We want to build an adult-size humanoid robot that walks on two legs, for university and public labs doing research on walking and handling. Nearly all of them buy by tender, so whatever we promise gets written down and tested at acceptance. They also expect to keep it running themselves for years: a technician with hand tools should be able to swap a failed motor unit within two hours. Count on 200 robots a year.

It works indoors on dry, level floors, at 10 to 35 °C. It has to use benches made for people, so make it between 1.45 and 1.85 m tall. Keep it under 65 kg with its battery, and it must get through a door with 800 mm of clear width. It should walk at 4 km/h, hold 3 kg in each hand, also at arm's length, and run for 1.5 hours on a charge. The labs fit their own grippers, so simple hands will do. Their software knows one depth camera (90 x 25 x 25 mm, two M3 threads 45 mm apart in its back). We need one that turns with the robot's gaze and one fixed to its body. At the back they want USB 3, wired network, and outlets of 12 V and 24 V at 5 A each, plus a stop button that somebody standing behind can hit.

Parts and our own labour have to stay under €30,000 a robot, or we lose the tenders. We're a machine shop for lab automation. Our mills have three axes, and I can pay for eight expensive forming tools at most, so plan around that.

**Design reasoning**

**What the joints must hold**

I plan for 55 kg, plus 3 kg in each hand: 61 kg, or 598 N on the floor. Three cases size the joints: standing on one bent leg, standing on the toes, and holding the load at arm's length. Walking at 4 km/h means about two steps a second. The knee then folds and straightens by 60° in roughly 0.4 s, which peaks near 470°/s, so I ask 540°/s of the leg drives, except for hip roll, which swings far less.

**Thirty-one axes from three drives**

Each leg gets six axes, so that the foot can take any position and angle. Each arm gets seven, so that the elbow can move aside while the hand stays. The waist has three and the neck two.

The cost limit rules out a special drive for every joint. Eight large drives (100 mm across, 50 N m rated, 150 peak) serve hips and knees. Fifteen medium ones (76 mm, 20/60 N m) serve ankles, waist, shoulders and elbows. Eight small ones (50 mm, 7/20 N m) serve wrists and neck. The three waist drives have a 36:1 gear set for 28/85 N m. The two hip roll drives have one of 36:1 too, for 72 N m rated, and the four of shoulder pitch and roll one of 45:1, for 35. Their controllers keep the peaks at 150 and 60 N m, so that links and screws carry no more than with the 25:1 sets.

Strain-wave gears would have less play, but they cost too much to buy 31 times. I take compound planetary sets, 25:1 in the large drive. At 540°/s its motor turns at 90 x 25 = 2,250 rpm. The magnets run outside the stator, which puts the air gap at 78 mm diameter inside a 100 mm housing. A crossed-roller bearing carries the output, so only the forks and the knees need a second bearing. Housings are turned from 6061, shafts and output flanges from 7075. There are no brakes, which saves 31 of them.

**Hips in a V**

The waist's yaw drive hangs in the middle of the pelvis, in a sleeve of 41 mm radius. A level hip drive with its face 122 mm from the middle would end, with its cable coil, at 122 - 83 = 39 mm and hit that sleeve. Moving both hips out would widen the stance, and raising the waist would add height. I slope the hip axes by 25° instead, outer ends down, and the waist drive fits between their leaning backs. The 7075 pelvis is one milled block, and its two rings are machined on an angle plate because the mills have three axes.

**Knees**

Thigh and shin are 380 and 397 mm long. With the ankle under the hip, the knee on one leg needs 598 N x 0.388 m x sin(half the bend). The 150 N m peak lasts to a bend of 80°, the 50 N m rating to 25°. On two legs the rating lasts to about 50°. The walk therefore has to keep its standing leg fairly straight.

**Ankles and waist worked in pairs**

Standing on the front edge of the sole takes 598 N x 0.163 m = 97 N m. One medium drive on the ankle gives 60, so it fails, and a large one would put 1.9 kg where the leg swings fastest. I put two medium drives in the shin, 183 and 276 mm above the ankle. Their cranks pull two rods on the heel, 40.5 mm behind the ankle. Together they pitch the foot, opposed they roll it. Level, each rod pulls 60 / 0.034 = 1.76 kN, and the pair gives 143 N m. With the toes fully down about 92 N m is left, but the toe's lever has shrunk to a third. A 7075 cross in spherical plain bearings carries the weight.

The waist works the same way: two drives under the chest and short links to a bar ahead of a cross. At 30° forward they give 43 N m rated and 130 peak.

**Arms**

At full stretch the load lies 565 mm from the shoulder: 3 x 9.81 x 0.565 = 17 N m, plus about 13 for the arm itself. That is above the medium drive's usual 20 N m, so shoulder pitch and roll have the 45:1 set: 28 x 45 / 36 = 35 N m rated, at 300°/s. With the upper arm hanging and the elbow square, the shoulder holds about 13 N m, inside the rating. The wrist holds about 6 of its 7 N m. The hands are rigid nylon prints on a flange, which a lab takes off to fit its gripper.

**Cables that turn with the joints**

Loops outside the joints would snag, and slip rings cost too much. Supply and bus run as three thin leads from drive to drive through the hollow shafts. Where they cross an axis, they lie as a flat coil behind the drive, which winds like a clock spring. The worst is shoulder pitch: 0.65 mm x 2.95 rad / 269 mm = 0.7% strain at the lead's skin. The waist has a free loop instead. The head camera's USB cable winds loosely round the neck, under the collar.

**Trunk, power and covers**

The trunk frame is 6 and 8 mm 6061 plate, cut by laser and screwed: cheap at 200 a year and easy to open. A depth camera sits in the head and another in the chest. The battery holds 50.4 V x 9.5 Ah = 479 Wh. The stop button at the back opens the drive supply and leaves the computers running.

Six moulds make the chest, thigh and foot covers: two chest halves, collar, two thigh covers and one foot cover for both feet. The other painted covers are printed in nylon powder, since moulds for them would not pay at this number.

**Assembly and repair**

Every drive is built and run in on the bench, slid into its link and held by screws from outside. Waist and trunk come first, with the shells and the battery, which slides in from behind and is held by one M3 screw. Head, arms and legs follow. Where a fork grips a drum, its far journal is set in the bearing with retaining compound, and so is the knee's hub. That keeps the journal free of play, but it must be broken loose to free the drive.

**Check against the brief**

- Height: met, 1,650 mm.
- Mass: met on the 55 kg planned; to be weighed.
- Door: met, about 590 mm across the elbows with the arms hanging.
- 3 kg in each hand: met on the planned masses, at arm's length with the trunk leaning back. There the shoulder needs 30 N m, which a drive rated for 20 would hold for a short time only; with the 45:1 set it has 35. With both arms out ahead the waist carries 2 x 30 = 60 N m against about 42 rated, so for this hold the controller leans the trunk back by 20°. With some 31 kg of trunk, arms and load centred 0.26 m above the waist, that takes off 31 x 9.81 x 0.26 x sin 20° = 27 and leaves 33, against about 39 rated at that angle; to be confirmed once the parts are weighed.
- 4 km/h: the joint speed is there; the walk is to be tested. Loaded and on one leg, hip roll needs about 79 N m. Averaged for heat over alternate steps that is 56, just above the 50 that a 25:1 set gives, so the two hip roll drives have a 36:1 set: 50 x 36 / 25 = 72 N m, at 375°/s.
- 1.5 hours: not shown. 479 Wh lasts that long at 320 W, but only from a new battery run flat, and the 320 W is planned. The draw is to be tested on the walking robot, and the battery then sized with a reserve for ageing and cold. The four outlets at full load take another 360 W and would more than halve it. A question for the buyer: must it last 1.5 hours even then? That takes 680 x 1.5 = 1,020 Wh, over twice this battery.
- Cameras, ports and outlets: met, with one camera in the head and one fixed in the chest, each on two M3 screws 45 mm apart, and USB 3, RJ45 and two outlets each of 12 and 24 V, 5 A, at the back.
- Stop button: missed. It is in reach from behind, but not yet safe to hit while the robot walks; see below.
- Motor swap in two hours: to be tested, with a forked joint as the hard case. Its trunnion and the knee's cheek still need threads for screws that press them off, and a compound that yields to hand tools and sets again in time.
- 10 to 35 °C: to be tested, loaded, at 35 °C, and for running time at 10 °C.
- Eight forming tools: met with six moulds, besides three cheap cutting dies for film. Three-axis mills: met, with the slanted faces of pelvis and hip links set up on an angle plate.
- €30,000: not costed, so not shown. Quotes for the parts and our own hours have to be added up before we tender.

Without brakes the robot sinks when stopped, so it should sit or be held first. Hit in mid-stride, the stop button would bring 55 kg down on whoever stands near: it must first lower the robot to a full squat, leaning forward so that it sinks away from whoever pressed the button, then cut the drives by a timer. Still to be worked out are the way down from any point of a step, the timer's delay and its circuit on the power board. The model that follows doesn't have this yet, and it holds up the release.

This is to be tested on a hoist, which also catches the robot if the power fails. Elsewhere nothing would catch it, so I must ask the buyer whether the labs will always walk it on a hoist. For it, each side wall of the trunk ends in a lifting eye that comes up between the chest shells, beside the collar. The eyes are 154 mm apart and the head is 192 mm wide, so upright ropes would run into it. A spreader bar 410 mm wide, hung 350 mm above the eyes, is to come with the robot and lead the ropes past the head while it looks straight ahead; it isn't in the model yet. If the hoist catches three times the loaded weight, each eye takes 897 N and is pulled sideways by 897 x 128 / 350 = 328 N. That bends its 8 mm plate to about 47 N/mm², a fifth of what 6061 bears.

One weak spot stays open. Bowing 30° with both loads held on square elbows takes roughly 65 N m at the waist, above its 43 N m rating. It needs slower gears, about 36 x 65 / 43 = 54:1, or a controller that ends the bow before the motors overheat. The others I accept. The ankle and waist linkages have no boots, which suits dry rooms only. A hip swings only 20° inward, and a high kick needs the arm out of the way.

design.py (build123d, millimetres) builds the pieces and their assembly, and ends with product, the parts list, where each made piece names the folder of its shop programs. Part 1 of 4:

FILE: design.py
"""X is the robot's left, y its back, z up."""
import math
from bisect import bisect
from collections import defaultdict
from functools import cache
from itertools import accumulate
from types import SimpleNamespace
from typing import NamedTuple

from build123d import *


# Axes: heights above the floor, and distances from the middle
ANKLE_Z, KNEE_Z, HIP_YAW_Z, HIP_ROLL_Z, LEG_X = 66, 463, 771, 843, 132
HIP_FACE_X, HIP_FACE_Z, HIP_SLOPE = 122, 941, 25
PELVIS_BOTTOM, PELVIS_TOP, TURNTABLE_Z, WAIST_Z = 915, 1028, 1034, 1093
SHOULDER_Z, SHOULDER_FACE_X, SHOULDER_X = 1381, 152, 217
ARM_YAW, UPPER_ARM, TWIST, FOREARM, HAND_FACE = 121, 250, 106, 147, 98      # each below the cross axis above it
NECK_Z = 1528
ARM_BACK, ARM_OUT, ELBOW_BENT = 9, 5.5, 25

# Ankle and waist linkages
ANKLE_MOTOR_Z, ANKLE_FACE_Y, ANKLE_CRANK, ROD_X, ROD_D = (342, 249), 24, 36, 34, 9
WAIST_MOTOR_Y, WAIST_MOTOR_Z, WAIST_FACE_X = 22, 1160, 80
LINK_X, LINK_Y, LINK_TOP_Z, BAR_Z, BAR_D = 62, -67, 1134, 1068, 12
CRANK_T, BALL_D, BALL_WIDE, RACE_D, EYE_D, EYE_T, ROD_END = 8, 16, 17, 19, 24, 7, 22
ROD_Y = ANKLE_FACE_Y + CRANK_T + BALL_WIDE / 2
CRANK_DROP = math.sqrt(ANKLE_CRANK ** 2 - ROD_X ** 2)
WAIST_CRANK = math.hypot(LINK_Y - WAIST_MOTOR_Y, LINK_TOP_Z - WAIST_MOTOR_Z)
WAIST_BOSS = WAIST_FACE_X - LINK_X - BALL_WIDE / 2
CROSS_BEARING, LUG_T, CROSS_T, BUSH_NOSE = (12, 21, 7), 9, 22, 3
ANKLE_CROSS, WAIST_CROSS = (15.5, 17), (33.5, 27)      # half lengths along x and y
ANKLE_BEARING, ANKLE_BALL = (12, 22, 7), (18, 10)      # ISO 12240-1, GE12C: bore, outside and width of the outer ring; sphere and width of the inner

# Fits, on the diameter or between faces. Bearings sit on m5 journals and in N7 bores; SEAT is for those of the rotors
PRESS, SEAT, SLIP, BOND, GAP = 0.02, 0.015, 0.04, 0.05, 0.5
PUSH = 0.03      # the journal that closes a fork or a cross slides into its bearing, and is set with retaining compound
PITCH = {2: 0.4, 3: 0.5, 4: 0.7, 5: 0.8, 6: 1.0}
CORE = {2: 1.6, 3: 2.5, 4: 3.3, 5: 4.2, 6: 5.0}
CLEARANCE = {2: 2.4, 2.9: 3.4, 3: 3.4, 4: 4.5, 5: 5.5, 6: 6.6}
CAP_HEAD = {2: 3.8, 2.9: 5.5, 3: 5.5, 4: 7, 5: 8.5, 6: 10}
FLAT_HEAD = {3: 6.72, 4: 8.96}
BOARD_T = 1.6
SHIELD_T, AIR_GAP = 3.2, 0.3      # the end shield's plate, and the gap between stator and magnets

# The harness is three loose leads, and crosses each axis as a flat coil behind the drive
BEND, SPREAD = 3.5, 0.58      # in diameters of a lead: its least radius, and its distance from the middle of the bundle
COIL_TURNS, COIL_PLAY, RIM_T, LID_T = 3, 0.3, 1.2, 0.35      # turns of the outermost lead, and its play under the lid
GROMMET_LONG, SQUEEZE = 6, 0.3
WAIST_LEAD, USB_D = 3.3, 3.5


def drive_size(**sizes):
    """A drive's sizes, with the depth of each station behind its output face."""
    s = SimpleNamespace(**sizes)
    s.gearing = s.name
    s.cross_back = s.cross_front + s.cross[2]
    s.web = s.cross_back + s.gear[2]
    s.motor = s.web + s.bearing[2] + 1
    s.shield = s.motor + s.bay[1]
    s.shield_back = s.shield + s.bearing[2] + 1
    s.plate = s.shield_back - SHIELD_T
    s.stack_back = s.plate - GAP - s.winding
    s.stack = s.stack_back - s.stator[2]
    s.disc_back = s.stack - s.winding - GAP
    s.board = s.shield_back + 3
    s.back = s.length - 4
    s.band = s.shield + 3
    s.flange = s.cross_front + 2
    s.split = (s.cross[0] + s.cross[1]) / 2
    s.room = s.bay[0] + 0.6
    s.rim = min((s.room + s.d) / 4, s.d / 2 - 2.05)
    s.dome = 2 * s.rim - 4.4
    s.behind = max(2.5, s.cable - 2)
    s.way = s.length + (s.behind - 2.4) / 2
    s.socket = s.board_d / 2 - 6
    s.reader = s.rotor_ring / 2 + 0.5      # the rotor's angle chip lies over the edge of its ring
    s.half = (s.length + s.behind + s.idler[2] + GAP) / 2
    s.ear = s.half + GAP
    s.bundle = (2 * SPREAD + 1) * s.lead
    s.pan = s.pan or s.dome      # outside of the rim round the coil
    s.lid = s.length + s.lead + COIL_PLAY
    s.coil = (s.length + s.lid) / 2
    return s


# The insides of the drives follow catalogue motors, gear sets and bearings
# bay: bore and length between the rotor's bearings; stator: outside, bore and stack; bell: outside and bore of the rotor's iron ring; cable: width of the harness's ways
LARGE = drive_size(name="Large", d=100, nose=(90, 38), length=81, cross=(50, 80, 13), cross_front=6, thread=(82, 1), gear=(68, 76, 18), ratio=25,
                   bearing=(17, 26, 5), bay=(85, 22), stator=(78, 52, 17), winding=2, bell=(84, 81), tube=(12, 10), bolt=6, circle=40, bolt_depth=13, side=4, side_holes=12,
                   cover_screws=4, port=9, board_d=64, idler=(20, 32, 7), cap=(50, 9.5), collar=2, cable=6, lead=1.7, pan=82, rated=50, peak=150,
                   play=0.1, lobe=(8.4, 6), flats=15.6, poles=20, rotor_ring=23, output_ring=20,
                   types=("RB5013", "6803", "6804"), grams=dict(cross=270, ring=120, carrier=360, sun=12, stator=310, magnet=105, encoder=(1.8, 1.8)))
MEDIUM = drive_size(name="Medium", d=76, nose=None, length=64, cross=(50, 66, 8), cross_front=4, thread=(68, 0.75), gear=(57, 63, 14), ratio=25,
                    bearing=(15, 21, 4), bay=(64, 18), stator=(57, 36, 13), winding=1.5, bell=(63, 60.4), tube=(10, 8), bolt=4, circle=40, bolt_depth=9, side=3, side_holes=12,
                    cover_screws=6, port=8, board_d=64, idler=(20, 27, 4), cap=(50, 8), collar=2, cable=4, lead=1.3, pan=None, rated=20, peak=60,
                    play=0.08, lobe=(6.4, 5), flats=13.6, poles=20, rotor_ring=LARGE.rotor_ring, output_ring=LARGE.output_ring,
                    types=("RA5008", "6702", "6704"), grams=dict(cross=80, ring=55, carrier=170, sun=7, stator=135, magnet=62, encoder=(2.3, 2.1)))
SMALL = drive_size(name="Small", d=50, nose=None, length=50, cross=(30, 41, 5), cross_front=3.5, thread=(43, 0.5), gear=(35, 39, 9), ratio=30,
                   bearing=(10, 15, 4), bay=(42, 13), stator=(36, 19, 10), winding=1, bell=(41, 39), tube=(7, 5.5), bolt=3, circle=22, bolt_depth=6.5, side=3, side_holes=6,
                   cover_screws=4, port=6, board_d=42, idler=(15, 21, 4), cap=(46, 7), collar=1.2, cable=3.5, lead=1, pan=49.6, rated=7, peak=20,
                   play=0.06, lobe=(4.4, 4), flats=9.2, poles=14, rotor_ring=17, output_ring=15,
                   types=("RAU3005", "6700", "6702"), grams=dict(cross=21, ring=14, carrier=48, sun=3, stator=48, magnet=23, encoder=(1.4, 1.2)))
DRIVES = (LARGE, MEDIUM, SMALL)
WAIST = SimpleNamespace(**{**vars(MEDIUM), "gearing": "Waist", "ratio": 36, "rated": 28, "peak": 85})      # the medium drive with a slower gear set
# Shoulder pitch and roll, and hip roll: slower gear sets too, but the controllers keep the peaks of the plain drives
SLOW_SHOULDER = SimpleNamespace(**{**vars(MEDIUM), "gearing": "Shoulder", "ratio": 45, "rated": 35})
SLOW_HIP = SimpleNamespace(**{**vars(LARGE), "gearing": "Hip roll", "ratio": 36, "rated": 72})

# Forks: outer face of the ears, underside of the base, its outer face and the height of its cable way, all from the axis
HIP_FORK = SimpleNamespace(size=LARGE, base_size=LARGE, outer=61, under=60, top=HIP_ROLL_Z - HIP_YAW_Z, way=66, ear_r=50, clock=0)
SHOULDER_FORK = SimpleNamespace(size=SLOW_SHOULDER, base_size=MEDIUM, outer=42, under=45.5, top=SHOULDER_X - SHOULDER_FACE_X, way=49.5, ear_r=38, clock=0)
ELBOW_FORK = SimpleNamespace(size=MEDIUM, base_size=MEDIUM, outer=42, under=45.5, top=UPPER_ARM - ARM_YAW, way=49.5, ear_r=37, clock=90)
WRIST_FORK = SimpleNamespace(size=SMALL, base_size=SMALL, outer=34.5, under=33.5, top=FOREARM - TWIST, way=37.2, ear_r=30, clock=0)

# Drums: diameter, half sizes of the neck, and the spigot that the next sleeve goes over
HIP_DRUM_D, THIGH_D, KNEE_D, WRIST_END_D = 107, 107, 106, 61
SHOULDER_DRUM = SimpleNamespace(size=MEDIUM, d=82, neck=(31, 20), spigot=76, top=47, bottom=56, sleeve=82)
ELBOW_DRUM = SimpleNamespace(size=MEDIUM, d=82, neck=(29, 17), spigot=68, top=47, bottom=55, sleeve=74)
WRIST_DRUM = SimpleNamespace(size=SMALL, d=56, neck=(25, 13), spigot=58, top=34, bottom=43, sleeve=64)

# Leg
THIGH_SPLIT, BLADE_HALF, KNEE_FACE_X, KNEE_PLATE, KNEE_HALF, KNEE_BEARING = 570, 20, 25, 10, 65, (25, 37, 7)
SHIN_FRONT, SHIN_BACK, SHIN_R, SHIN_HEAD_HALF, SHIN_TOP = -38, 8, 47, 36, 421
SOLE_T, FOOT_PLATE_T, FOOT_TOP = 5, 6, 48

# Pelvis and trunk
RING_D, RING_FROM, RING_TO, PELVIS_DEEP, PELVIS_PLATE = 110, 59, 75, 53, 10
BASE_Z, SHELF_Z, ROOF_Z, PLATE_T = 1210, 1310, 1432, 6      # undersides of the frame's plates
WALL_X, WALL_T, WALL_FRONT, WALL_BACK = 73, 8, -70, 66
LIFT_HALF, LIFT_Z, LIFT_D = 15, 1478, 12      # the lifting eyes on top of the side walls: half width, height and bore of the hole
CHEST_HALF, CHEST_CAMERA, CHEST_T, SHELL_T, COLLAR_D, COLLAR_TOP = 163, (-110, 1371), 2.1, 2.5, 89, 1504
CAMERA, HEAD_CAMERA = (90, 25, 25), (-77, 66)

# Skins: rows of height, x from and to, y from and to, fullness, y of the widest line
CHEST = [(1140, -85, 85, -100, 72, 5, 0), (1165, -99, 99, -104, 80, 4.4, 0), (1205, -119, 119, -108, 90, 3.4, 0), (1250, -142, 142, -111, 96, 2.8, 0), (1295, -166, 166, -113, 98, 2.6, 0),
         (1335, -171, 171, -115, 98, 2.6, 0), (1380, -171, 171, -113, 96, 2.6, 0), (1416, -170, 170, -100, 88, 2.7, 0), (1445, -168, 168, -76, 72, 2.9, 0), (1472, -164, 164, -46, 50, 3.0, 0)]
THIGH_COVER = [(-215, -36, 36, -60, 40, 4, 0), (-190, -44.5, 44.5, -62, 48, 3.4, 0), (-165, -53.5, 53.5, -65, 56, 2.75, 0), (-140, -57.5, 57.5, -67, 58, 2.3, 0), (-104, -57, 57, -67, 58, 2.2, 0), (-70, -57, 57, -66, 58, 2.15, 0), (-35, -57, 57, -62, 58, 2.1, 0), (-10, -57, 57, -58, 58, 2.1, 0)]
FOOT = [(SOLE_T, -52, 52, -165, 98, 3.2, -50), (18, -47, 47, -161, 96, 3.2, -45), (30, -41.5, 41.5, -122, 93, 3.1, -20), (FOOT_TOP, -34, 34, -58, 86, 3.4, 10)]
PALM = [(-100, -4, 15, -40, 40, 4, 0), (-88, -8, 18, -42, 42, 3.4, 0), (-66, -14, 22, -41, 41, 2.8, 0), (-46, -20, 22, -35, 34, 2.5, 0), (-30, -18, 21, -25, 25, 2.2, 0), (-18.2, -21, 21, -22, 22, 2, 0)]

ADD, CUT, KEEP = Mode.ADD, Mode.SUBTRACT, Mode.INTERSECT
UP, DOWN, AHEAD, BEHIND, OUT, IN = (0, 0, 1), (0, 0, -1), (0, -1, 0), (0, 1, 0), (1, 0, 0), (-1, 0, 0)
ALONG = {"x": Plane.YZ, "y": Plane.XZ, "z": Plane.XY}


# ---------------------------------------------------------------- sketches and features

def sin(degrees):
    return math.sin(math.radians(degrees))


def cos(degrees):
    return math.cos(math.radians(degrees))


def frame(origin, z, x=None):
    return Location(Plane(origin=origin, z_dir=z, x_dir=x))


def chain(ends):
    """A face from (start, middle of an arc or None, end) of each corner, joined by lines."""
    edges = []
    for (a, middle, b), (c, _, _) in zip(ends, ends[1:] + ends[:1]):
        edges += [Edge.make_three_point_arc(a, middle, b)] if middle is not None else []
        edges += [Edge.make_line(b, c)] if (c - b).length > 1e-5 else []
    face = Face(Wire(edges))
    return face if face.normal_at().Z > 0 else -face


def outline(*points):
    """A polygon of (u, v), or (u, v, radius) where the corner is round."""
    ends = []
    for before, here, after in zip(points[-1:] + points[:-1], points, points[1:] + points[:1]):
        p = Vector(*here[:2])
        if len(here) == 2:
            ends.append((p, None, p))
            continue
        a, b = (Vector(*before[:2]) - p).normalized(), (Vector(*after[:2]) - p).normalized()
        half = math.acos(a.dot(b)) / 2
        ends.append((p + a * (here[2] / math.tan(half)), p + (a + b).normalized() * (here[2] / math.sin(half) - here[2]), p + b * (here[2] / math.tan(half))))
    return chain(ends)


def both_sides(*half):
    """The points of an outline's right half, then their mirror images."""
    return (*half, *((-p[0], *p[1:]) for p in half[::-1] if p[0]))


def belt(*circles):
    """The outline of a belt laid anticlockwise round circles (u, v, radius); a radius of 0 is a corner."""
    turns = [math.atan2(b[1] - a[1], b[0] - a[0]) - math.acos((a[2] - b[2]) / math.dist(a[:2], b[:2])) for a, b in zip(circles, circles[1:] + circles[:1])]
    ends = []
    for (u, v, r), start, end in zip(circles, turns[-1:] + turns[:-1], turns):
        on = lambda t: Vector(u + r * math.cos(t), v + r * math.sin(t))
        ends.append((on(start), on(start + (end - start) % math.tau / 2) if r else None, on(end)))
    return chain(ends)


def circle(d, u=0, v=0):
    return Face(Wire.make_circle(d / 2, Plane((u, v, 0))))


def box(u0, u1, v0, v1, r=0):
    return outline(*[(*p, r) if r else p for p in ((u0, v0), (u1, v0), (u1, v1), (u0, v1))])


def blended(radius, where, *faces):
    """Faces joined into one, with a round in the corners that where(u, v) picks."""
    whole = faces[0].fuse(*faces[1:]).clean().faces()[0] if faces[1:] else faces[0]
    return whole.fillet_2d(radius, [p for p in whole.vertices() if where(p.X, p.Y)])


def prism(along, sketch, start, end):
    """along "x": the sketch is (y, z); "y": (x, z); "z": (x, y); or a place, along whose z it runs."""
    plane = ALONG[along] if isinstance(along, str) else Plane(along)
    way = -plane.z_dir if along == "y" else plane.z_dir
    return Solid.extrude((plane * sketch).translate(way * start), way * (end - start))


def slab(along, sketches, start, end, mode=ADD):
    add([prism(along, s, start, end) for s in (sketches if isinstance(sketches, list) else [sketches])], mode=mode)


def spun(*points):
    """(diameter, z) or (diameter, z, radius), revolved about z."""
    return Solid.revolve(Plane.XZ * outline(*[(p[0] / 2, *p[1:]) for p in points]), 360, Axis.Z)


def lathe(*points, mode=ADD):
    revolve(Plane.XZ * outline(*[(p[0] / 2, *p[1:]) for p in points]), Axis.Z, mode=mode)


def ring(inside, outside, z0, z1):
    lathe((inside, z0), (outside, z0), (outside, z1), (inside, z1))


def bore(places, *points):
    """Holes of a section (diameter, z) from the top down, at each place."""
    tool = spun((0, points[0][1]), *points, *([(0, points[-1][1])] if points[-1][0] else []))
    add([tool.moved(p) for p in places], mode=CUT)


def drill(places, d, top, bottom, blind=False):
    bore(places, (d, top), (d, bottom), *([(0, bottom - 0.3 * d)] if blind else []))


def on_circle(d, z, angles):
    return [Rot(0, 0, a) * Pos(d / 2, 0, z) for a in angles]


def every(count, first=0):
    return [first + 360 * k / count for k in range(count)]


def radial(d, z, angles):
    return [Rot(0, 0, a) * Pos(d / 2, 0, z) * Rot(0, 90, 0) for a in angles]


def facing(way, *points):
    return [frame(p, way) for p in points]


class Dowels(NamedTuple):
    """Pins that carry the shear across a bolted face. Each place lies in that face, at the pin's middle."""
    d: float
    length: float
    places: list


def ream(pins, place=Pos(), play=0):
    """Blind holes on both sides of the face; the piece that comes off the pins has play."""
    d, deep = pins.d + play, pins.length / 2 + 1
    add([spun((0, deep + 0.3 * d), (d, deep), (d, -deep), (0, -deep - 0.3 * d)).moved(place * p) for p in pins.places], mode=CUT)


class Screws(NamedTuple):
    """A set of screws. Each place lies under a head (on top of a flat one), its z out of the work; grip is what the shank passes before the thread."""
    head: str
    d: float
    length: float
    grip: float
    places: list

    def moved(self, by):
        return self._replace(places=[by * p for p in self.places])

    def seen_from(self, place):
        return self.moved(place.inverse())


def clear(s, sunk=0, past=0.01):
    """Clearance holes, countersunk for flat heads; sunk: how far a counterbore or a deep countersink runs up from the head."""
    hole, head = CLEARANCE[s.d], CAP_HEAD[s.d] + 1
    top = [(FLAT_HEAD[s.d] + 2 * sunk + 0.6, sunk + 0.3), (hole, (hole - FLAT_HEAD[s.d]) / 2)] if s.head == "Flat" else [(head, sunk), (head, 0), (hole, 0)] if sunk else [(hole, 0.01)]
    bore(s.places, *top, (hole, -s.grip - past))


def tap(s, through=0):
    """Tapped holes: blind, with the tap drill running on, or through a wall so thick."""
    if s.head == "Tapping":
        drill(s.places, 2.3, -s.grip + 0.01, -s.length - 0.4)
    elif through:
        drill(s.places, s.d, -s.grip + 0.01, -s.grip - through - 0.01)
    else:
        thread = -s.length - 1.5 * PITCH[s.d]
        bore(s.places, (s.d, -s.grip + 0.01), (s.d, thread), (CORE[s.d], thread), (CORE[s.d], thread - 2 * PITCH[s.d]), (0, thread - 2 * PITCH[s.d] - 0.3 * CORE[s.d]))


def section(z, x0, x1, y0, y1, n, mid, draft):
    """A level outline, widest at y = mid, from where both halves lean in by the draft; n: 2 is an ellipse, 4 nearly square."""
    x, half, edges = (x0 + x1) / 2, (x1 - x0) / 2, []
    for deep in (y1 - mid, y0 - mid):
        lean, turns = abs(deep) * math.tan(math.radians(draft)), [k * math.pi / 400 for k in range(401)]
        rise = [abs(math.sin(t)) ** (2 / n) if 0 < k < 400 else 0 for k, t in enumerate(turns)]
        fine = [Vector(x + (half - lean * r) * math.copysign(abs(math.cos(t)) ** (2 / n), math.cos(t)), mid + deep * r, z) for t, r in zip(turns, rise)]
        run = [0, *accumulate((b - a).length for a, b in zip(fine, fine[1:]))]
        spots = [(bisect(run, s := run[-1] * k / 14) - 1, s) for k in range(1, 14)]
        points = [fine[0], *(fine[i] + (fine[i + 1] - fine[i]) * ((s - run[i]) / (run[i + 1] - run[i])) for i, s in spots), fine[-1]]
        ways = [Vector(-lean, way * deep, 0).normalized() * (run[-1] / 14) for way in (1, -1)]
        edges.append(Edge.make_spline(points, ways, parameters=list(range(15)), scale=False))
    return Wire(edges)


def skin(rows, wall=0.0, count=14, draft=0):
    """A smooth solid through rows, or the same a wall further in. It is lofted through even steps that never overshoot the rows."""
    slope = lambda k, i: (rows[min(k + 1, len(rows) - 1)][i] - rows[max(k - 1, 0)][i]) / (rows[min(k + 1, len(rows) - 1)][0] - rows[max(k - 1, 0)][0])
    rows = [(r[0], *(r[i] + wall * math.hypot(1, slope(k, i)) * (1 if i % 2 else -1) for i in range(1, 5)), *r[5:]) for k, r in enumerate(rows)]
    steps = [b[0] - a[0] for a, b in zip(rows, rows[1:])]
    rates = [[(v - u) / h for u, v in zip(a, b)] for a, b, h in zip(rows, rows[1:], steps)]
    slopes = [rates[0], *([2 * p * q / (p + q) if p * q > 0 else 0 for p, q in zip(a, b)] for a, b in zip(rates, rates[1:])), rates[-1]]
    wires = []
    for i in range(count):
        z = rows[0][0] + i * sum(steps) / (count - 1)
        k = min(bisect([r[0] for r in rows], z) - 1, len(steps) - 1)
        t, h = (z - rows[k][0]) / steps[k], steps[k]
        wires.append(section(*[(1 + 2 * t) * (1 - t) ** 2 * a + t * (1 - t) ** 2 * h * p + t * t * (3 - 2 * t) * b + t * t * (t - 1) * h * q for a, b, p, q in zip(rows[k], rows[k + 1], slopes[k], slopes[k + 1])], draft))
    return Solid.make_loft(wires)


def ruled(along, *sections):
    """A solid with straight sides through (sketch, station) pairs."""
    way = Vector(*(float(along == a) for a in "xyz"))
    return Solid.make_loft([(ALONG[along] * s).translate(way * at).outer_wire() for s, at in sections], ruled=True)


def drafted(along, sketch, start, end, degrees=1):
    """A prism that has the sketch's size at start and grows toward end."""
    grown = sketch.outer_wire().offset_2d(abs(end - start) * math.tan(math.radians(degrees)), Kind.INTERSECTION)
    return ruled(along, (sketch, start), (Face(grown), end))


def boss(place, d, length):
    """A post that stands on a place and grows by its draft."""
    return spun((0, 0), (d, 0), (d + 2 * length * sin(1), length), (0, length)).moved(place)


def other_hand(piece):
    with BuildPart() as part:
        add(piece.mirror(Plane.YZ))
    return part.part


# ---------------------------------------------------------------- joint drives: the output face is z = 0, the cable port lies toward +y

LENGTHS = (5, 6, 8, 10, 12, 14, 16, 18, 20, 22, 25, 30, 35, 40)


def longest(most):
    return max(n for n in LENGTHS if n <= most)


def output_screws(s, grip):
    """Through a link and the output flange into the planet carrier."""
    return Screws("Cap", s.bolt, longest(grip + s.flange + s.bolt_depth - 1), grip, on_circle(s.circle, grip, every(6)))


def side_screws(s, outside, angles=every(6)):
    """Through the sleeve of a link into the drive's housing. In a thick sleeve the heads lie 1 deeper, for a full diameter of thread."""
    outside -= 2 * (outside - s.d > 20)
    wall = (outside - s.d) / 2
    return Screws("Flat", s.side, longest(wall + (s.d - s.room) / 2 - GAP), wall, radial(outside, -s.band, angles))


def cover_screws(s):
    return Screws("Cap", 2, 5, 1.6, [p * Rot(180, 0, 0) for p in on_circle(2 * s.rim, -s.back - 1.6, every(s.cover_screws, 45 if s.cover_screws == 4 else 0))])


def board_screws(s):
    return Screws("Cap", 2, 5, BOARD_T, [p * Rot(180, 0, 0) for p in on_circle(s.board_d - 7, -s.board - BOARD_T, every(2))])


def make_housing_blank(s):
    seat, lip, d = s.bearing[1] - SEAT, s.bearing[1] - 2, s.d - s.play
    neck = s.nose[0] + 1 if s.nose else d
    with BuildPart() as part:
        lathe((s.thread[0], -1), (neck - 1, -1), (neck, -1.5), *([(neck, -s.nose[1]), (d - 1, -s.nose[1]), (d, -s.nose[1] - 0.5)] if s.nose else []), (d, -s.back + 0.4), (d - 0.8, -s.back),
              (s.room + 0.6, -s.back), (s.room, -s.back + 0.3), (s.room, -s.plate), (s.bay[0], -s.plate), (s.bay[0], -s.motor),
              (s.bearing[1] + 0.6, -s.motor), (seat, -s.motor + 0.3), (seat, -s.web - 1), (lip, -s.web - 1), (lip, -s.web),
              (s.gear[1], -s.web), (s.gear[1], -s.cross_back - 0.3), (s.gear[1] + 0.6, -s.cross_back), (s.cross[1], -s.cross_back), (s.cross[1], -s.cross_front - 0.3), (s.thread[0], -s.cross_front - 0.3))
    return part.part


def lobes(s, play=0):
    """Six round keys on the ring gear, and their seats in the housing; they pass through the output bearing's bore."""
    radius = (s.cross[1] - s.lobe[0]) / 2 - 0.3
    return [circle(s.lobe[0] - play, radius * cos(a), radius * sin(a)) for a in every(6)]


def make_housing(s):
    blank = make_housing_blank(s)
    with BuildPart() as part:
        add(blank)
        slab("z", lobes(s), -s.cross_back - s.lobe[1], 0, CUT)
        if s.nose:      # twelve flats
            slab("z", circle(s.d + 2).cut(outline(*[(s.nose[0] / 2 * cos(a), s.nose[0] / 2 * sin(a)) for a in every(12, 15)])).faces()[0], -s.nose[1], 0, CUT)
        drill(radial(s.d, -s.band, every(s.side_holes)), s.side, 0.01, (s.room - s.d) / 2 - 1)
        tap(cover_screws(s))
    return part.part


def nut_thread(s):
    """Where the ring nut's thread ends."""
    return s.cross_front + 0.3 - 1.6 * s.thread[1]


def make_ring_nut(s):
    inside, nose = s.split + 1, s.cross[1] - 0.4
    with BuildPart() as part:
        lathe((inside, -1), (s.thread[0], -1), (s.thread[0], -nut_thread(s)), (nose, -nut_thread(s)), (nose, -s.cross_front), (inside, -s.cross_front))
        drill(on_circle((inside + nose) / 2 + 0.4, 0, every(2)), 1.5 if s is not LARGE else 3.5, 0, -s.cross_front - 1)      # for the pin spanner
    return part.part


def make_flange(s):
    hole = s.tube[0] + 2 * BOND
    with BuildPart() as part:
        lathe((hole, 0), (s.split - 1.6, 0), (s.split - 1, -0.3), (s.split - 1, -s.cross_front), (s.cross[0] + PRESS, -s.cross_front), (s.cross[0] + PRESS, -s.flange + 0.3), (s.cross[0] - 0.6, -s.flange),
              (hole + 0.6, -s.flange), (hole, -s.flange + 0.3))
        drill(on_circle(s.circle, 0, every(6)), CLEARANCE[s.bolt], 1, -s.flange - 1)
    return part.part


def make_cable_tube(s):
    with BuildPart() as part:
        ring(s.tube[1], s.tube[0], -s.length + 1.4, -0.2)
    return part.part


def make_rotor_blank(s):
    """A disc ahead of the stator carries the magnet ring."""
    journal, shoulder, hole, disc = s.bearing[0] + PRESS / 2, s.bearing[0] + 2, s.tube[0] + 1, s.bell[1] - BOND
    front, back, face = s.web - s.gear[2] / 2, s.shield_back + 1.5, s.motor + GAP
    with BuildPart() as part:
        lathe((hole, -front), (journal - 0.6, -front), (journal, -front - 0.3), (journal, -s.motor), (shoulder, -s.motor), (shoulder, -face), (disc, -face), (disc, -s.disc_back + 0.3), (disc - 0.6, -s.disc_back),
              (shoulder, -s.disc_back), (shoulder, -s.shield), (journal, -s.shield), (journal, -back + 0.3), (journal - 0.6, -back), (hole, -back))
    return part.part


def make_rotor_shaft(s):
    """Two flats on its front end drive the sun gear."""
    blank = make_rotor_blank(s)
    with BuildPart() as part:
        add(blank)
        slab("z", [box(-20, 20, *sorted((way * s.flats / 2, way * 20))) for way in (1, -1)], -s.web + 0.5, 0, CUT)
        if s is not SMALL:
            drill(on_circle((s.bearing[0] + 2 + s.bell[1]) / 2, 0, every(8)), 10.5 if s is LARGE else 6.5, 0, -s.length)
    return part.part


def make_end_shield(s):
    """Its hub carries the stator against a shoulder, in line with the rotor's bearing."""
    outside, rim, seat, lip = s.room - BOND, s.board_d - 12.5, s.bearing[1] - SEAT, s.bearing[1] - 2
    hub, shoulder, hollow = s.stator[1] - BOND, s.stator[1] + 1.6, max(s.stator[1] - 4, s.bearing[1] + 1)
    holes, d = (outside + s.board_d) / 2 if shoulder > rim else (shoulder + rim) / 2, 2.8 if s is SMALL else 4.5
    with BuildPart() as part:
        lathe((s.bearing[1] + 0.6, -s.shield), (hollow, -s.shield), (hollow, -s.stack), (hub - 1, -s.stack), (hub, -s.stack - 0.5), (hub, -s.stack_back), (shoulder, -s.stack_back), (shoulder, -s.plate),
              (outside - 0.2, -s.plate), (outside, -s.plate - 0.3), (outside, -s.shield_back), (s.board_d - 1, -s.shield_back), (s.board_d - 1, -s.board), (rim, -s.board),
              (rim, -s.shield_back), (lip, -s.shield_back), (lip, -s.shield_back + 1), (seat, -s.shield_back + 1), (seat, -s.shield - 0.3))
        tap(board_screws(s), through=s.board - s.plate)
        drill(on_circle(holes, 0, (230, 270, 310)), d, -s.plate + 1, -s.board - 1)      # for the motor's leads
    return part.part


def make_cover_blank(s, vented=False):
    """The coil lies on its back, inside a rim; a vented cover, at the end of a harness, has none."""
    hole, edge, step = 0 if vented else s.tube[0] - 0.5, s.d - 0.4, -s.back - 1.6
    dome = [(edge, step), (s.dome, step), (s.dome, -s.length + 0.4), (s.dome - 0.8, -s.length)]
    foot = [*dome, (s.pan, -s.length)] if s.pan < s.dome else dome[:2] if s.pan == s.dome else []
    rim = [*foot, (s.pan, -s.lid), (s.pan - 2 * RIM_T, -s.lid), (s.pan - 2 * RIM_T, -s.length)]
    with BuildPart() as part:
        lathe((s.dome - 2, -s.back), (edge, -s.back), *(dome if vented else rim), (hole, -s.length), (hole, -s.length + 1), (s.dome - 2, -s.length + 1))
    return part.part


def make_drive_cover(s, vented=False):
    """The port at the rim lets the harness in and out, and takes the coil's outer end."""
    blank, port = make_cover_blank(s, vented), s.port * 0.8 if vented else 9 * s.lead
    with BuildPart() as part:
        add(blank)
        clear(cover_screws(s))
        slab("z", box(-port, port, s.socket - 5, s.d, 2.5), -s.lid - 1, -s.back - 1.6, CUT)
        if vented:
            slab("z", [vent(r, 2.8, 275, 355) for r in (13, 18, 23, 28)], -s.length - 1, -s.length + 1.5, CUT)
        elif s.pan > s.dome:      # notches for the screws' heads
            for a in every(s.cover_screws, 45):
                slab(Rot(0, 0, a), box(s.rim - 2.3, s.d, -2.3, 2.3, 2.2), -s.lid - 1, -s.back - 1.6, CUT)
    return part.part


def lid_cuts(s):
    """The hole in the middle of a coil lid; half the width of its notch, and how far from the axis that begins."""
    return round(2 * BEND * s.lead + 3), round(s.bundle + 2) / 2, round(s.pan / 2 - 5.5 * s.lead, 1)


def make_coil_lid(s):
    """A film, stuck to the cover's rim, keeps the coil in one layer; the fixed harness passes its notch"""
    hole, half, start = lid_cuts(s)
    with BuildPart() as part:
        ring(hole, s.pan, -s.lid - LID_T, -s.lid)
        slab("z", box(-half, half, start, s.d, 1), -s.lid - 1, 0, CUT)
    return part.part


def make_lead_grommet(s, hole):
    """Clamps the three leads in a cable tube or a liner, where the coil begins"""
    return make_ring(s.bundle, hole + SQUEEZE, 0, GROMMET_LONG)


def grommet_at(s, way):
    """Its place on a drive: in the tube (way 1), or in the trunnion behind the drive (-1)."""
    return Pos(0, 0, -s.coil + way * (BEND * s.lead + GROMMET_LONG / 2) - GROMMET_LONG / 2)


def vent(radius, width, start, end):
    """A curved slot with round ends."""
    at = lambda r, a, ahead=0: Vector(r * cos(a) - ahead * sin(a), r * sin(a) + ahead * cos(a))
    inner, outer, middle = radius - width / 2, radius + width / 2, (start + end) / 2
    return chain([(at(outer, start), at(outer, middle), at(outer, end)), (at(outer, end), at(radius, end, width / 2), at(inner, end)),
                  (at(inner, end), at(inner, middle), at(inner, start)), (at(inner, start), at(radius, start, -width / 2), at(outer, start))])


BOARD_HOLE = {64: 13, 42: 8}
MOTOR_LEADS = {64: (12.6, -13.6, 2.15), 42: (8.4, -10, 1.15)}      # pitch, y of the middle one, hole


def lead_holes(s):
    pitch, y, _ = MOTOR_LEADS[s.board_d]
    return [(k * pitch, y + 2.4 * abs(k)) for k in (-1, 0, 1)]


def make_driver_board(s):
    with BuildPart() as part:
        ring(BOARD_HOLE[s.board_d], s.board_d, 0, BOARD_T)
        drill(on_circle(s.board_d - 7, 0, every(2)), 2.2, BOARD_T + 1, -1)
        drill([Pos(*at) for at in lead_holes(s)], MOTOR_LEADS[s.board_d][2], BOARD_T + 1, -1)
    return part.part


def make_ring(inside, outside, z0, z1):
    """A bought ring: of a bearing, a magnet, a gear or an encoder."""
    with BuildPart() as part:
        ring(inside, outside, z0, z1)
    return part.part


def make_bearing_ring(sizes, outer):
    hole, outside, wide = sizes
    return make_ring((hole + outside) / 2 + 0.05, outside, 0, wide) if outer else make_ring(hole, (hole + outside) / 2 - 0.05, 0, wide)


def make_stator(s):
    """The stack, with the heads of its winding on both faces."""
    (outside, inside, _), front, back = s.stator, -s.stack, -s.stack_back
    with BuildPart() as part:
        lathe((inside, front), (inside + 4, front), (inside + 4, front + s.winding), (outside - 2, front + s.winding), (outside - 2, front), (outside, front),
              (outside, back), (outside - 2, back), (outside - 2, back - s.winding), (inside + 4, back - s.winding), (inside + 4, back), (inside, back))
    return part.part


def make_rotor(s):
    """The iron ring with its magnets, which runs round the stator; its bare end sits on the shaft's disc."""
    (outside, seat), inside = s.bell, s.stator[0] + 2 * AIR_GAP
    with BuildPart() as part:
        lathe((seat, -s.motor - GAP), (outside, -s.motor - GAP), (outside, -s.stack_back), (inside, -s.stack_back), (inside, -s.stack), (seat - 1.6, -s.stack), (seat - 1.6, -s.disc_back), (seat, -s.disc_back))
    return part.part


def make_ring_gear(s):
    front = -s.cross_back - 0.5
    with BuildPart() as part:
        slab("z", circle(s.gear[1] - BOND), -s.web, front)
        slab("z", lobes(s, 2 * BOND), -s.cross_back - s.lobe[1] + 0.3, front)
        slab("z", circle(s.gear[0]), -s.web - 1, 0, CUT)
    return part.part


def make_sun_gear(s):
    half = (s.flats + BOND) / 2
    with BuildPart() as part:
        slab("z", circle(s.bearing[0] + 4.4), -s.web + 0.5, -s.web + s.gear[2] / 2)
        slab("z", (circle(s.bearing[0] + BOND) & box(-20, 20, -half, half)).faces()[0], -s.web, 0, CUT)
    return part.part


def make_carrier(s):
    """The planet carrier with its planets, as their envelope."""
    hole, sun, outside = s.tube[0] + 1, s.bearing[0] + 5, s.gear[0] - 0.6
    with BuildPart() as part:
        lathe((hole, -s.flange), (s.cross[0] + PRESS, -s.flange), (s.cross[0] + PRESS, -s.cross_back), (min(s.split - 1, outside - 1), -s.cross_back), (min(s.split - 1, outside - 1), -s.cross_back - 0.5), (outside, -s.cross_back - 0.5),
              (outside, -s.web + 0.5), (sun, -s.web + 0.5), (sun, -s.web + s.gear[2] / 2 + 0.5), (hole, -s.web + s.gear[2] / 2 + 0.5))
        drill(on_circle(s.circle, 0, every(6)), s.bolt, -s.flange + 1, -s.flange - s.bolt_depth)
    return part.part


def make_dowel(d, length):      # ISO 2338
    with BuildPart() as part:
        lathe((0, 0), (0.8 * d, 0), (d, 0.1 * d), (d, length - 0.1 * d), (0.8 * d, length), (0, length))
    return part.part


def make_screw(head, d, length):
    with BuildPart() as part:
        if head == "Flat":      # ISO 10642
            lathe((0, 0), (FLAT_HEAD[d], 0), (d, (d - FLAT_HEAD[d]) / 2), (d, -length), (0, -length))
        else:      # ISO 4762, ISO 7380, or a pan head
            wide, high = {"Cap": (CAP_HEAD[d], d), "Button": (1.75 * d, 0.55 * d), "Tapping": (5.5, 2.4)}[head]
            lathe((0, high), (wide * (0.9 if head == "Cap" else 0.55), high), (wide, high * (0.9 if head == "Cap" else 0.3)), (wide, 0), (d, 0), (d, -length), (0, -length))
        top, key = 0 if head == "Flat" else high, (0.45 if head == "Cap" else 0.37) * d
        slab("z", outline(*[(key * cos(a), key * sin(a)) for a in every(6)]), top - 0.4 * d, top + 1, CUT)
    return part.part


# ---------------------------------------------------------------- forks and drums: the axis is x, the output ear lies toward +x, the fork's base toward +z

def in_drum(s):
    """Where a drive lies in its drum."""
    return frame((s.ear, 0, 0), (1, 0, 0), (0, -1, 0))


def on_base(fork):
    """The output face that a fork is bolted to."""
    return frame((0, 0, fork.top), (0, 0, -1), (0, 1, 0)) * Rot(0, 0, fork.clock)


def on_ear(fork):
    return frame((-fork.outer, 0, 0), (-1, 0, 0), (0, -1, 0))


def ear_screws(fork):
    s = fork.size
    return output_screws(s, fork.outer - s.ear - s.bolt - 0.1).moved(in_drum(s))


def base_screws(fork):
    s = fork.base_size
    return output_screws(s, min(fork.top - fork.under - (s.bolt + 0.2) * (s is not SMALL), 9)).moved(on_base(fork))


def trunnion_screws(fork):
    """Through the cable cap and the trunnion's flange into the ear."""
    return Screws("Cap", 3, 8 if fork.size is not LARGE else 12, 3.5, on_circle(fork.size.cap[0] - 16, 3.5, every(3, 270)))


def fork_holes(fork):
    s, way = fork.size, fork.base_size.cable + 1.1
    clear(ear_screws(fork), sunk=10)
    clear(base_screws(fork), sunk=fork.top - fork.under)
    slab("x", circle(s.idler[0] + 2), -fork.outer - 1, -s.ear + 1, CUT)
    tap(trunnion_screws(fork).moved(on_ear(fork)), through=fork.outer - s.ear)
    drill([Pos(0, 0, fork.top)], way + 1.4, 1, fork.under - fork.top - 1)
    drill(facing((-1, 0, 0), (0, 0, fork.way)), way, fork.outer + 12, 0)


def liner(s):
    """The bore and outside of the nylon tube in a trunnion, which the harness passes"""
    return s.idler[0] - 8, s.idler[0] - 6


def make_liner(fork):
    s = fork.size
    return make_ring(*liner(s), s.half - fork.outer - s.idler[2] + 0.8, s.collar - 0.8)


def make_trunnion(fork):
    """Carries the drum's far end in a ball bearing; the harness passes through it."""
    s = fork.size
    (journal, _, wide), deep, hole = s.idler, fork.outer - s.half, liner(s)[1] + 2 * BOND
    with BuildPart() as part:
        lathe((hole, s.collar - 0.8), (hole + 1.6, s.collar), (s.cap[0] - 9, s.collar), (s.cap[0] - 9, 0), (journal + 2 - SLIP, 0), (journal + 2 - SLIP, 0.3 - deep), (journal + 1.4 - SLIP, -deep),
              (journal - PUSH, -deep), (journal - PUSH, -deep - wide + 0.4), (journal - 0.8, -deep - wide), (hole + 1.6, -deep - wide), (hole, -deep - wide + 0.8))
        drill(trunnion_screws(fork).places, CLEARANCE[3], 0, -4)
    return part.part


def make_cable_cap(fork):
    """A disc over the trunnion, and a strap that hides the harness on its way to the fork's base."""
    (d, high), cable, screws = fork.size.cap, fork.size.cable, trunnion_screws(fork)
    side = lambda wall: outline((0, -1), (fork.way + cable / 2 + 2 - wall, -1), (fork.way + cable / 2 + 2 - wall, cable + 1.8 - wall), (d / 2 + 2, cable + 1.8 - wall), (d / 2 - 3, high - wall), (0, high - wall))
    with BuildPart() as part:
        lathe((0, 0), (d, 0), (d, 1.5), (d - 9, high), (0, high))
        add(ruled("z", (box(-10, 10, 0, 90), 0), (box(-7.5, 7.5, 0, 90), high + 1)) & prism("x", side(0), -20, 20))
        lathe((0, -1), (d - 8.4, -1), (d - 8.4, fork.size.collar), (d - 24, fork.size.collar), (d - 24, high - 1.2), (0, high - 1.2), mode=CUT)
        slab("x", side(1.2), -cable / 2 - 1.5, cable / 2 + 1.5, CUT)
        clear(screws, sunk=high)
    return part.part


def drum_screws(s, d):
    return side_screws(s, d, (0, 180, 240, 300)).moved(in_drum(s))


def drum_way(s):
    """Where along the axis the harness leaves a drum."""
    return s.ear - s.way


def drum_holes(s, d, place=Pos()):
    """The drive's bore, the idler bearing's seat behind it, and the holes for the drive's screws."""
    seat, lip, wide, back = s.idler[1] - PRESS, s.idler[1] - 2.5, s.idler[2], -s.ear - s.half
    bore([place * in_drum(s)], (s.d, 1), (s.d, -s.length - s.behind), (lip, -s.length - s.behind), (lip, back + wide), (seat, back + wide), (seat, back - 1))
    clear(drum_screws(s, d).moved(place), past=1)


def spigot_screws(drum):
    wall = (drum.sleeve - drum.spigot) / 2
    return Screws("Flat", 3, 8, wall, radial(drum.sleeve, -drum.bottom + 4, every(4, 45)))


HEAD_SCREWS = Screws("Cap", 3, 8, 3, facing((0, 0, -1), *[(x, y, -WRIST_DRUM.bottom - 3) for x in (-12, 12) for y in (-7, 7)]))


def make_drum(drum):
    s, (long, wide) = drum.size, drum.neck
    neck = blended(4.2 if s is MEDIUM else 3.2, lambda y, z: abs(abs(y) - wide) < 0.01 and z < -1, circle(drum.d), box(-wide, wide, -drum.top, 0), box(-wide - 6, wide + 6, -drum.top - 1, -drum.top))
    with BuildPart() as part:
        slab("x", circle(drum.d), -s.half, s.half)
        slab("x", neck, -long, long)
        slab("z", box(-60, 60, -60, 60).cut(circle(drum.spigot - SLIP)).faces()[0], -drum.bottom, 2.5 - drum.top, CUT)
        slab("z", circle(drum.spigot - SLIP), -drum.bottom, -drum.top)
        drum_holes(s, drum.d)
        if s is MEDIUM:      # room for the harness to turn into the next drive
            slab("z", circle(drum.spigot - 16), -drum.bottom - 1, -drum.top - 2, CUT)
        if drum is SHOULDER_DRUM:      # for that drive's coil
            slab("z", circle(s.pan + 2), -drum.bottom - 1, -ARM_YAW + s.lid + LID_T + GAP, CUT)
        if drum is ELBOW_DRUM:      # the leads slant in to the smaller drive
            slab("z", box(drum_way(s) - 3, 0, -4.3, 4.3, 4.2), -drum.bottom - 1, -drum.top - 2, CUT)
        tap(spigot_screws(drum))
        drill([Pos(drum_way(s), 0, 0)], s.cable + 1.1, -s.d / 2 + 2, -drum.bottom - 1)
        if drum is WRIST_DRUM:
            tap(HEAD_SCREWS)
    return part.part


def make_sleeve(drum, s, face, end=None):
    """The tube below a drum, with a drive's output face so far below the drum's axis; end: its diameter there, if it tapers."""
    top, bottom, stop = -drum.top - 0.5, -face + 1, -drum.bottom
    seat = [(s.d, bottom)] if drum.sleeve - s.d < 8 else [((end or drum.sleeve) - 5, bottom), ((end or drum.sleeve) - 5, bottom + 25), (s.d, bottom + 25)]
    mouth = [(s.d, stop), (drum.spigot, stop)] if drum.spigot > s.d else []
    with BuildPart() as part:
        lathe((drum.spigot, top), (drum.sleeve - 1, top), (drum.sleeve, top - 0.5), *([(drum.sleeve, -face + s.band - 6)] if end else []), (end or drum.sleeve, bottom + 0.5), ((end or drum.sleeve) - 1, bottom), *seat, *mouth)
        clear(spigot_screws(drum), past=0.6)
        clear(sleeve_screws(drum, s).moved(below(face)), sunk=1, past=1)
    return part.part


def below(face):
    """A drive that hangs in a sleeve, its port under the drum's cable way."""
    return frame((0, 0, -face), (0, 0, -1), (0, -1, 0))


def sleeve_screws(drum, s):
    return side_screws(s, drum.sleeve)


# ---------------------------------------------------------------- arm

def fork_slot(fork, radius=4):
    slab("y", box(-fork.size.ear, fork.size.ear, -90, fork.under, radius), -80, 80, CUT)


def make_shoulder_yoke():
    f, hub, back = SHOULDER_FORK, 58, SHOULDER_X - CHEST_HALF - 1
    with BuildPart() as part:
        slab("x", belt((0, 0, f.ear_r), (hub / 2 + 0.5, back, 0), (-hub / 2 - 0.5, back, 0)), -f.outer, f.outer)
        slab("y", outline(*both_sides((f.outer, -50), (f.outer, back, 3))), -50, 50, KEEP)
        slab("z", circle(hub), back, f.top)
        fork_slot(f)
        fork_holes(f)
    return part.part


def make_elbow_fork():
    """Scooped at the front (+y), where the forearm folds in."""
    f, r, bridge = ELBOW_FORK, SHOULDER_DRUM.sleeve / 2, 54
    side = blended(12, lambda y, z: y > 0 and 20 < z < 45, circle(2 * f.ear_r), outline((-f.ear_r, 0), (11, 0), (11, bridge), (6, 80, 30), (r + 1, 106), (r + 1, f.top), (-r - 1, f.top), (-r - 1, 92), (-f.ear_r, bridge)))
    with BuildPart() as part:
        slab("z", circle(2 * r), bridge, f.top)
        slab("z", box(-f.outer, f.outer, -r, r), -r, bridge)
        slab("x", side, -50, 50, KEEP)
        slab("y", outline(*both_sides((f.outer, -50), (f.outer, bridge), (32.5, bridge, 4), (r + 1, 104), (r + 1, f.top))), -50, 50, KEEP)
        fork_slot(f)
        slab("y", box(-27, 27, bridge + 4, 112, 8.5), -50, 2.5, CUT)      # lightening pocket
        fork_holes(f)
    return part.part


def make_elbow_disc():
    with BuildPart() as part:
        slab("z", circle(2 * ELBOW_FORK.ear_r - 2), 0, 1)
    return part.part


def make_wrist_fork():
    f, neck, d = WRIST_FORK, 9.5, ELBOW_DRUM.sleeve
    side = blended(2.4, lambda y, z: abs(abs(y) - neck) < 0.01 and 1 < z < f.top - 1, circle(2 * f.ear_r), box(-neck, neck, 0, f.top), box(-d, d, f.under, f.top))
    with BuildPart() as part:
        slab("x", side, -f.outer, f.outer)
        add(prism("z", box(-d, d, -d - 1, d + 1).cut(circle(d)).faces()[0], f.under - 2.4, f.top + 1), mode=CUT)
        fork_slot(f)
        fork_holes(f)
    return part.part


# Two P-clips hold the head camera's lead, on the roof plate and on the neck fork; it runs along their x
CLIP_WIDE, CLIP_T, CLIP_REACH = 6, 0.8, 7
CLIP_EYE = CLIP_T + USB_D / 2
ROOF_CLIP, FORK_CLIP = frame((-50, 24, ROOF_Z + PLATE_T), UP, AHEAD), frame((0, -33.5, WRIST_FORK.under), DOWN, IN)
CLIP_SCREW = Screws("Cap", 3, 8, 2 * CLIP_T, [Pos(0, CLIP_REACH, 2 * CLIP_T)])


def make_cable_clip():
    with BuildPart() as part:
        slab("x", [circle(2 * CLIP_EYE, 0, CLIP_EYE), box(0, CLIP_REACH + 3.5, 0, 2 * CLIP_T)], -CLIP_WIDE / 2, CLIP_WIDE / 2)
        slab("x", circle(USB_D, 0, CLIP_EYE), -CLIP_WIDE, CLIP_WIDE, CUT)
        clear(CLIP_SCREW)
    return part.part


def make_neck_fork():
    fork = make_wrist_fork()
    with BuildPart() as part:
        add(fork)
        tap(CLIP_SCREW.moved(FORK_CLIP), through=WRIST_FORK.top - WRIST_FORK.under)
    return part.part


HAND_FLANGE, HAND_SPIGOT, HAND_SEAT = (54, 18), 42, 7.5
HAND_SCREWS = Screws("Tapping", 2.9, 9.5, 3.4, radial(HAND_FLANGE[0] - 5.4, 13, every(4)))


def make_hand_flange():
    d, high = HAND_FLANGE
    with BuildPart() as part:
        lathe((7, 0), (d - 1, 0), (d, 0.5), (d, high - 0.5), (d - 1, high), (HAND_SPIGOT + 1, high), (HAND_SPIGOT, high - 0.5), (HAND_SPIGOT, 4), (7, 4))
        clear(output_screws(SMALL, 4))
        clear(HAND_SCREWS, sunk=3, past=1)
    return part.part


def phalanx(a, b, y, wide):
    """A finger's bone between two knuckles (x, z, radius)."""
    bone = prism("y", belt(a, b), y - wide / 2, y + wide / 2)
    return bone.fillet(min(a[2], b[2]) * 0.62, [e for e in bone.edges() if abs(abs(e.center().Y - y) - wide / 2) < 1e-3])


def make_hand():
    """The rigid left hand, hanging from z = 0 with its palm toward -x and its thumb forward."""
    fingers = ((-30, 0.94), (-10, 1.0), (10, 0.91), (30, 0.76))      # y, length
    knuckles = ((6, 0, 8.6), (3, -37, 7.8), (-10, -62, 7.0), (-28, -76, 5.6))      # x, z from the first, radius
    thumb = ((0, 0, 14), (0, -36, 10), (-1, -64, 8.8), (2, -88, 7.6))
    with BuildPart() as part:
        add(skin(PALM, count=9))
        slab("z", circle(HAND_SPIGOT - 0.3), -HAND_FLANGE[1] - 2, -HAND_SEAT)
        for y, long in fingers:
            joints = [(6 + (x - 6) * long, -92 + z * long, r) for x, z, r in knuckles]
            add([phalanx(a, (*b[:2], b[2] - 0.5), y, 17.4 - k) for k, (a, b) in enumerate(zip(joints, joints[1:]))])
        add([phalanx(a, (*b[:2], b[2] - 0.5), 0, 24 - 2.5 * k - 2 * (k > 0)).moved(Pos(-13, -14, -46) * Rot(-21, 15, 0)) for k, (a, b) in enumerate(zip(thumb, thumb[1:]))])
        tap(HAND_SCREWS.moved(Rot(0, 180, 0)))
        add(skin(PALM, SHELL_T, 9) & prism("z", circle(200), PALM[0][0] + 3, PALM[-1][0] - 4), mode=CUT)      # hollow
        slab("z", circle(22), -30, 0, CUT)
    return part.part


# ---------------------------------------------------------------- hip and thigh

HIP_AXIS = (cos(HIP_SLOPE), 0, -sin(HIP_SLOPE))
HIP_PITCH = frame((HIP_FACE_X, 0, HIP_FACE_Z), HIP_AXIS, (-sin(HIP_SLOPE), 0, -cos(HIP_SLOPE)))      # the drive's port looks backward
HIP_FACE = Pos(-LEG_X, 0, -HIP_ROLL_Z) * HIP_PITCH      # seen from the roll centre
HIP_ROLL = frame((0, 0, 0), (0, 0, -1), (0, -1, 0))      # the fork's axes, seen from there
HIP_SCREWS = output_screws(LARGE, 8).moved(HIP_FACE)
HIP_WAY = 16      # the harness crosses the wedge so far from the output face

def make_hip_link():
    """The black wedge on the pitch drive, in one piece with the drum of the roll drive."""
    s, rib, r = LARGE, 25, LARGE.nose[0] / 2
    at = lambda out, up: tuple((HIP_FACE * Pos(-up, 0, out)).position)[::2]
    wedge = outline(at(0, r), at(3.5, r), (31, 58), (31, 20), (at(0, -r)[0], 20), at(0, -r))
    with BuildPart() as part:
        add(prism(HIP_FACE, circle(2 * r), 0, 6) & prism("y", outline(at(-1, r + 1), at(2.7, r + 1), (31, 58), (31, 20), (-45, 20)), -r - 1, r + 1))
        add(prism("y", blended(6, lambda x, z: 40 < z < 50, wedge, circle(HIP_DRUM_D)), -rib, rib) - prism(HIP_FACE, box(-r - 9, 0, -r - 9, r + 9).cut(circle(2 * r)).faces()[0], -1, 60))
        slab("y", circle(HIP_DRUM_D), -s.half, s.half)
        clear(HIP_SCREWS, sunk=70)
        drill([HIP_FACE * Rot(180, 0, 0)], 10.5, 1, -HIP_WAY - 3, blind=True)
        drill(facing((0, 1, 0), (HIP_FACE * Pos(0, 0, HIP_WAY)).position), 7.5, r, -r)
        drill([Pos(0, -drum_way(s) - 0.35, s.d / 2 + 2) * Rot(0, 10, 0)], 7, 4, -4)      # slanted, for the drill to pass the flange
        drum_holes(s, HIP_DRUM_D, HIP_ROLL)
    return part.part


HIP_CAP = (66, 4)
HIP_CAP_AT = frame((HIP_FORK.outer, 0, 0), (1, 0, 0), (0, -1, 0))
HIP_CAP_SCREWS = Screws("Flat", 3, 8, 2.5, on_circle(33, 2.5, every(3, 90)))


def make_hip_yoke_blank():
    f = HIP_FORK
    with BuildPart() as part:
        lathe((0, -f.ear_r), (140, -f.ear_r), (140, 50, 14), (101, f.top), (0, f.top))
    return part.part


def make_hip_yoke():
    f, blank = HIP_FORK, make_hip_yoke_blank()
    front = blended(40, lambda y, z: 5 < z < 30, circle(2 * f.ear_r), outline(*both_sides((47, 0), (47, 40), (51.5, f.top + 1))))
    with BuildPart() as part:
        add(blank)
        slab("x", front, -f.outer, f.outer, KEEP)
        fork_slot(f, 6.5)
        fork_holes(f)
        tap(HIP_CAP_SCREWS.moved(HIP_CAP_AT))
    return part.part


def make_hip_cap():
    d, high = HIP_CAP
    with BuildPart() as part:
        lathe((0, 0), (d, 0), (d, 1), (d - 8, high), (47, high), (43, 2.5), (0, 2.5))
        clear(HIP_CAP_SCREWS)
    return part.part


THIGH_LONG, THIGH_FLOOR, THIGH_END_HALF, THIGH_END_BACK = HIP_YAW_Z - THIGH_SPLIT, 9, 31, 34
BLADE_SCREWS = Screws("Cap", 6, 20, THIGH_FLOOR, on_circle(38, THIGH_FLOOR - THIGH_LONG, every(4, 45)))
THIGH_COVER_T, THIGH_COVER_TURN = 3.2, 30      # it leaves its mould, and goes on, so many degrees outward from the front
THIGH_COVER_SCREWS = Screws("Flat", 3, 8, 3.4, [p for z in (-30, -104) for p in radial(THIGH_D + 6.8, z, [0])])


def make_thigh_blank():
    with BuildPart() as part:
        lathe((LARGE.d + 1, -1), (THIGH_D - 1, -1), (THIGH_D, -1.5), (THIGH_D, -THIGH_LONG), (0, -THIGH_LONG), (0, THIGH_FLOOR - THIGH_LONG), (62, THIGH_FLOOR - THIGH_LONG), (LARGE.d, -131), (LARGE.d, -1.5))
    return part.part


def thigh_tapers():
    """What the flanks and the back of the thigh are cut to."""
    r = THIGH_D / 2 + 1
    return (prism("y", outline(*both_sides((r, 1), (r, -146, 70), (THIGH_END_HALF, -THIGH_LONG), (THIGH_END_HALF - 6, -THIGH_LONG - 20))), -80, 80),
            prism("x", outline((-80, 1), (r, 1), (r, -128, 70), (THIGH_END_BACK, -THIGH_LONG), (THIGH_END_BACK, -THIGH_LONG - 20), (-80, -THIGH_LONG - 20)), -80, 80))


def make_thigh_tube():
    blank = make_thigh_blank()
    with BuildPart() as part:
        add(blank)
        for taper in thigh_tapers():
            add(taper, mode=KEEP)
        clear(side_screws(LARGE, THIGH_D), past=1)
        clear(BLADE_SCREWS)
        drill([Pos(0, 0, -THIGH_LONG)], 10.5, THIGH_FLOOR + 1, -1)
        for turn in (0, 180):
            tap(THIGH_COVER_SCREWS.moved(Rot(0, 0, turn)), through=4.5)
    return part.part


def thigh_cover_field(inset=0, top=-16):
    """What the guard covers: a band round the top, and a shield down the front and the outer side."""
    front = outline((-44 + inset, top, 5), (70, top), (70, -210 + inset), (12, -210 + inset, 22), (-8 + inset, -196, 25), (-9 + inset, -56 + inset, 16), (-42 + inset, -45 + inset, 8))
    return prism("y", front, -120, 80) & prism("x", outline((-120, 50), (20 - inset, 50), (20 - inset, -150, 30), (-30 - inset, -214), (-120, -214)), -80, 80)


def make_thigh_cover(drilled=True):
    scoop = outline((-62, -29), (-1.5, -46), (-42, -62), (-62, -50))
    facet = outline((1, -48), (42, -52), (42, -150, 80), (22, -215), (-25, -215), (-25.5, -160, 150))
    badge = outline((-1.5, -40, 1.5), (32, -37, 1.5), (12, -63, 1.5))
    with BuildPart() as part:
        add(skin(THIGH_COVER, count=10))
        add(thigh_cover_field(), mode=KEEP)
        lower = skin(THIGH_COVER, 1.1, 10)
        for relief in (scoop, facet.cut(badge).faces()[0]):
            add(prism("y", relief, -90, 0).moved(Rot(0, 0, THIGH_COVER_TURN)) - lower, mode=CUT)
        add(skin(THIGH_COVER, THIGH_COVER_T, 10), mode=CUT)
        if drilled:
            clear(THIGH_COVER_SCREWS, past=1)
    return part.part


KNEE_DRIVE = frame((KNEE_FACE_X, 0, 0), (1, 0, 0), (0, -1, 0))      # seen from the knee's centre
KNEE_HUB_T, KNEE_PORT = 3, 45
KNEE_CASE = KNEE_DRIVE * Rot(0, 0, -KNEE_PORT)      # the port looks forward and down
KNEE_SCREWS = output_screws(LARGE, KNEE_PLATE + KNEE_HUB_T)
KNEE_INSIDE = -8


def make_thigh_blade():
    """The lower thigh, from the tube to the cup that wraps the knee drive's nose."""
    top, r, outer, nose = THIGH_SPLIT - KNEE_Z, KNEE_D / 2, KNEE_FACE_X + KNEE_PLATE, 12
    side = blended(8.5, lambda y, z: y > 0 and 30 < z < 60, circle(KNEE_D), belt((0, 0, r), (0, top, 0), (-55, top, 0), (-64, 21, 0)) & box(-90, 0, -60, top), outline((-10, 30), (10, 30), (THIGH_END_BACK, top), (-10, top)))
    under_nose = blended(4.2, lambda y, z: abs(z - nose) < 0.01 and -60 < y < 0, box(-90, -20, -40, nose).cut(circle(KNEE_D)).faces()[0])
    with BuildPart() as part:
        slab("x", side, -THIGH_END_HALF, THIGH_END_HALF)
        slab("y", outline(*both_sides((BLADE_HALF, -60), (BLADE_HALF, 78, 50), (THIGH_END_HALF, top))), -80, 80, KEEP)
        add(prism(Pos(0, 0, top) * Rot(-5.5, 0, 0), box(-40, 40, -90, -20).cut(circle(THIGH_D)).faces()[0], -top - 10, 10) & prism("z", box(-40, 40, -90, 0), nose, top + 1), mode=CUT)
        slab("x", circle(KNEE_D), KNEE_INSIDE, outer)
        slab("x", [circle(KNEE_D + 2), box(-90, 0, -60, nose)], -40, KNEE_INSIDE, CUT)
        slab("x", under_nose, 6, 40, CUT)
        slab("x", circle(LARGE.nose[0] + 4), KNEE_INSIDE - 1, KNEE_FACE_X, CUT)
        slab("x", outline((-44, 89, 5.5), (-44, 46, 5.5), (-14, 61, 5.5), (9, 61, 5.5), (18, 89, 5.5)), -40, 40, CUT)      # window
        slab("x", box(-3.7, 3.7, -3.7, r + 6, 3.6), outer - 6.5, outer + 1, CUT)      # cable groove
        drill([KNEE_DRIVE], 10.5, KNEE_PLATE + 1, -1)
        drill([KNEE_DRIVE * p for p in on_circle(LARGE.circle, 0, every(6))], CLEARANCE[6], KNEE_PLATE + 1, -1)
        drill([Pos(0, 0, top)], 10.5, 1, -20)
        tap(BLADE_SCREWS.moved(Pos(0, 0, HIP_YAW_Z - KNEE_Z)))
    return part.part


# ---------------------------------------------------------------- knee and shin

KNEE_SEAT = KNEE_HALF - 12      # where the outer bearing begins
LUG_Z, LUG_OUT, LUG_Y, LUG_DOWEL_Y = -62, 57, (-19.5, -7.5), (-29, 2)


def make_knee_hub():
    journal, start = KNEE_BEARING[0], KNEE_FACE_X + KNEE_PLATE
    seat, end = KNEE_SEAT - start, KNEE_SEAT - start + KNEE_BEARING[2]
    with BuildPart() as part:
        lathe((17, 0), (54, 0), (54, KNEE_HUB_T), (journal + 3, KNEE_HUB_T), (journal + 3, seat), (journal - PUSH, seat), (journal - PUSH, end - 0.4), (journal - 0.8, end), (17, end))
        drill(on_circle(LARGE.circle, 0, every(6)), CLEARANCE[6], KNEE_HUB_T + 1, -1)
    return part.part


def knee_side(way):
    """The axes of the knee drum (way -1) or cheek (1): z outward along the knee's axis, y up."""
    return frame((0, 0, 0), (way, 0, 0), (0, way, 0))


def lug_screws(way):
    return Screws("Cap", 6, 25, 13, facing((way, 0, 0), *[(way * (SHIN_HEAD_HALF + 13), y, LUG_Z) for y in LUG_Y]))
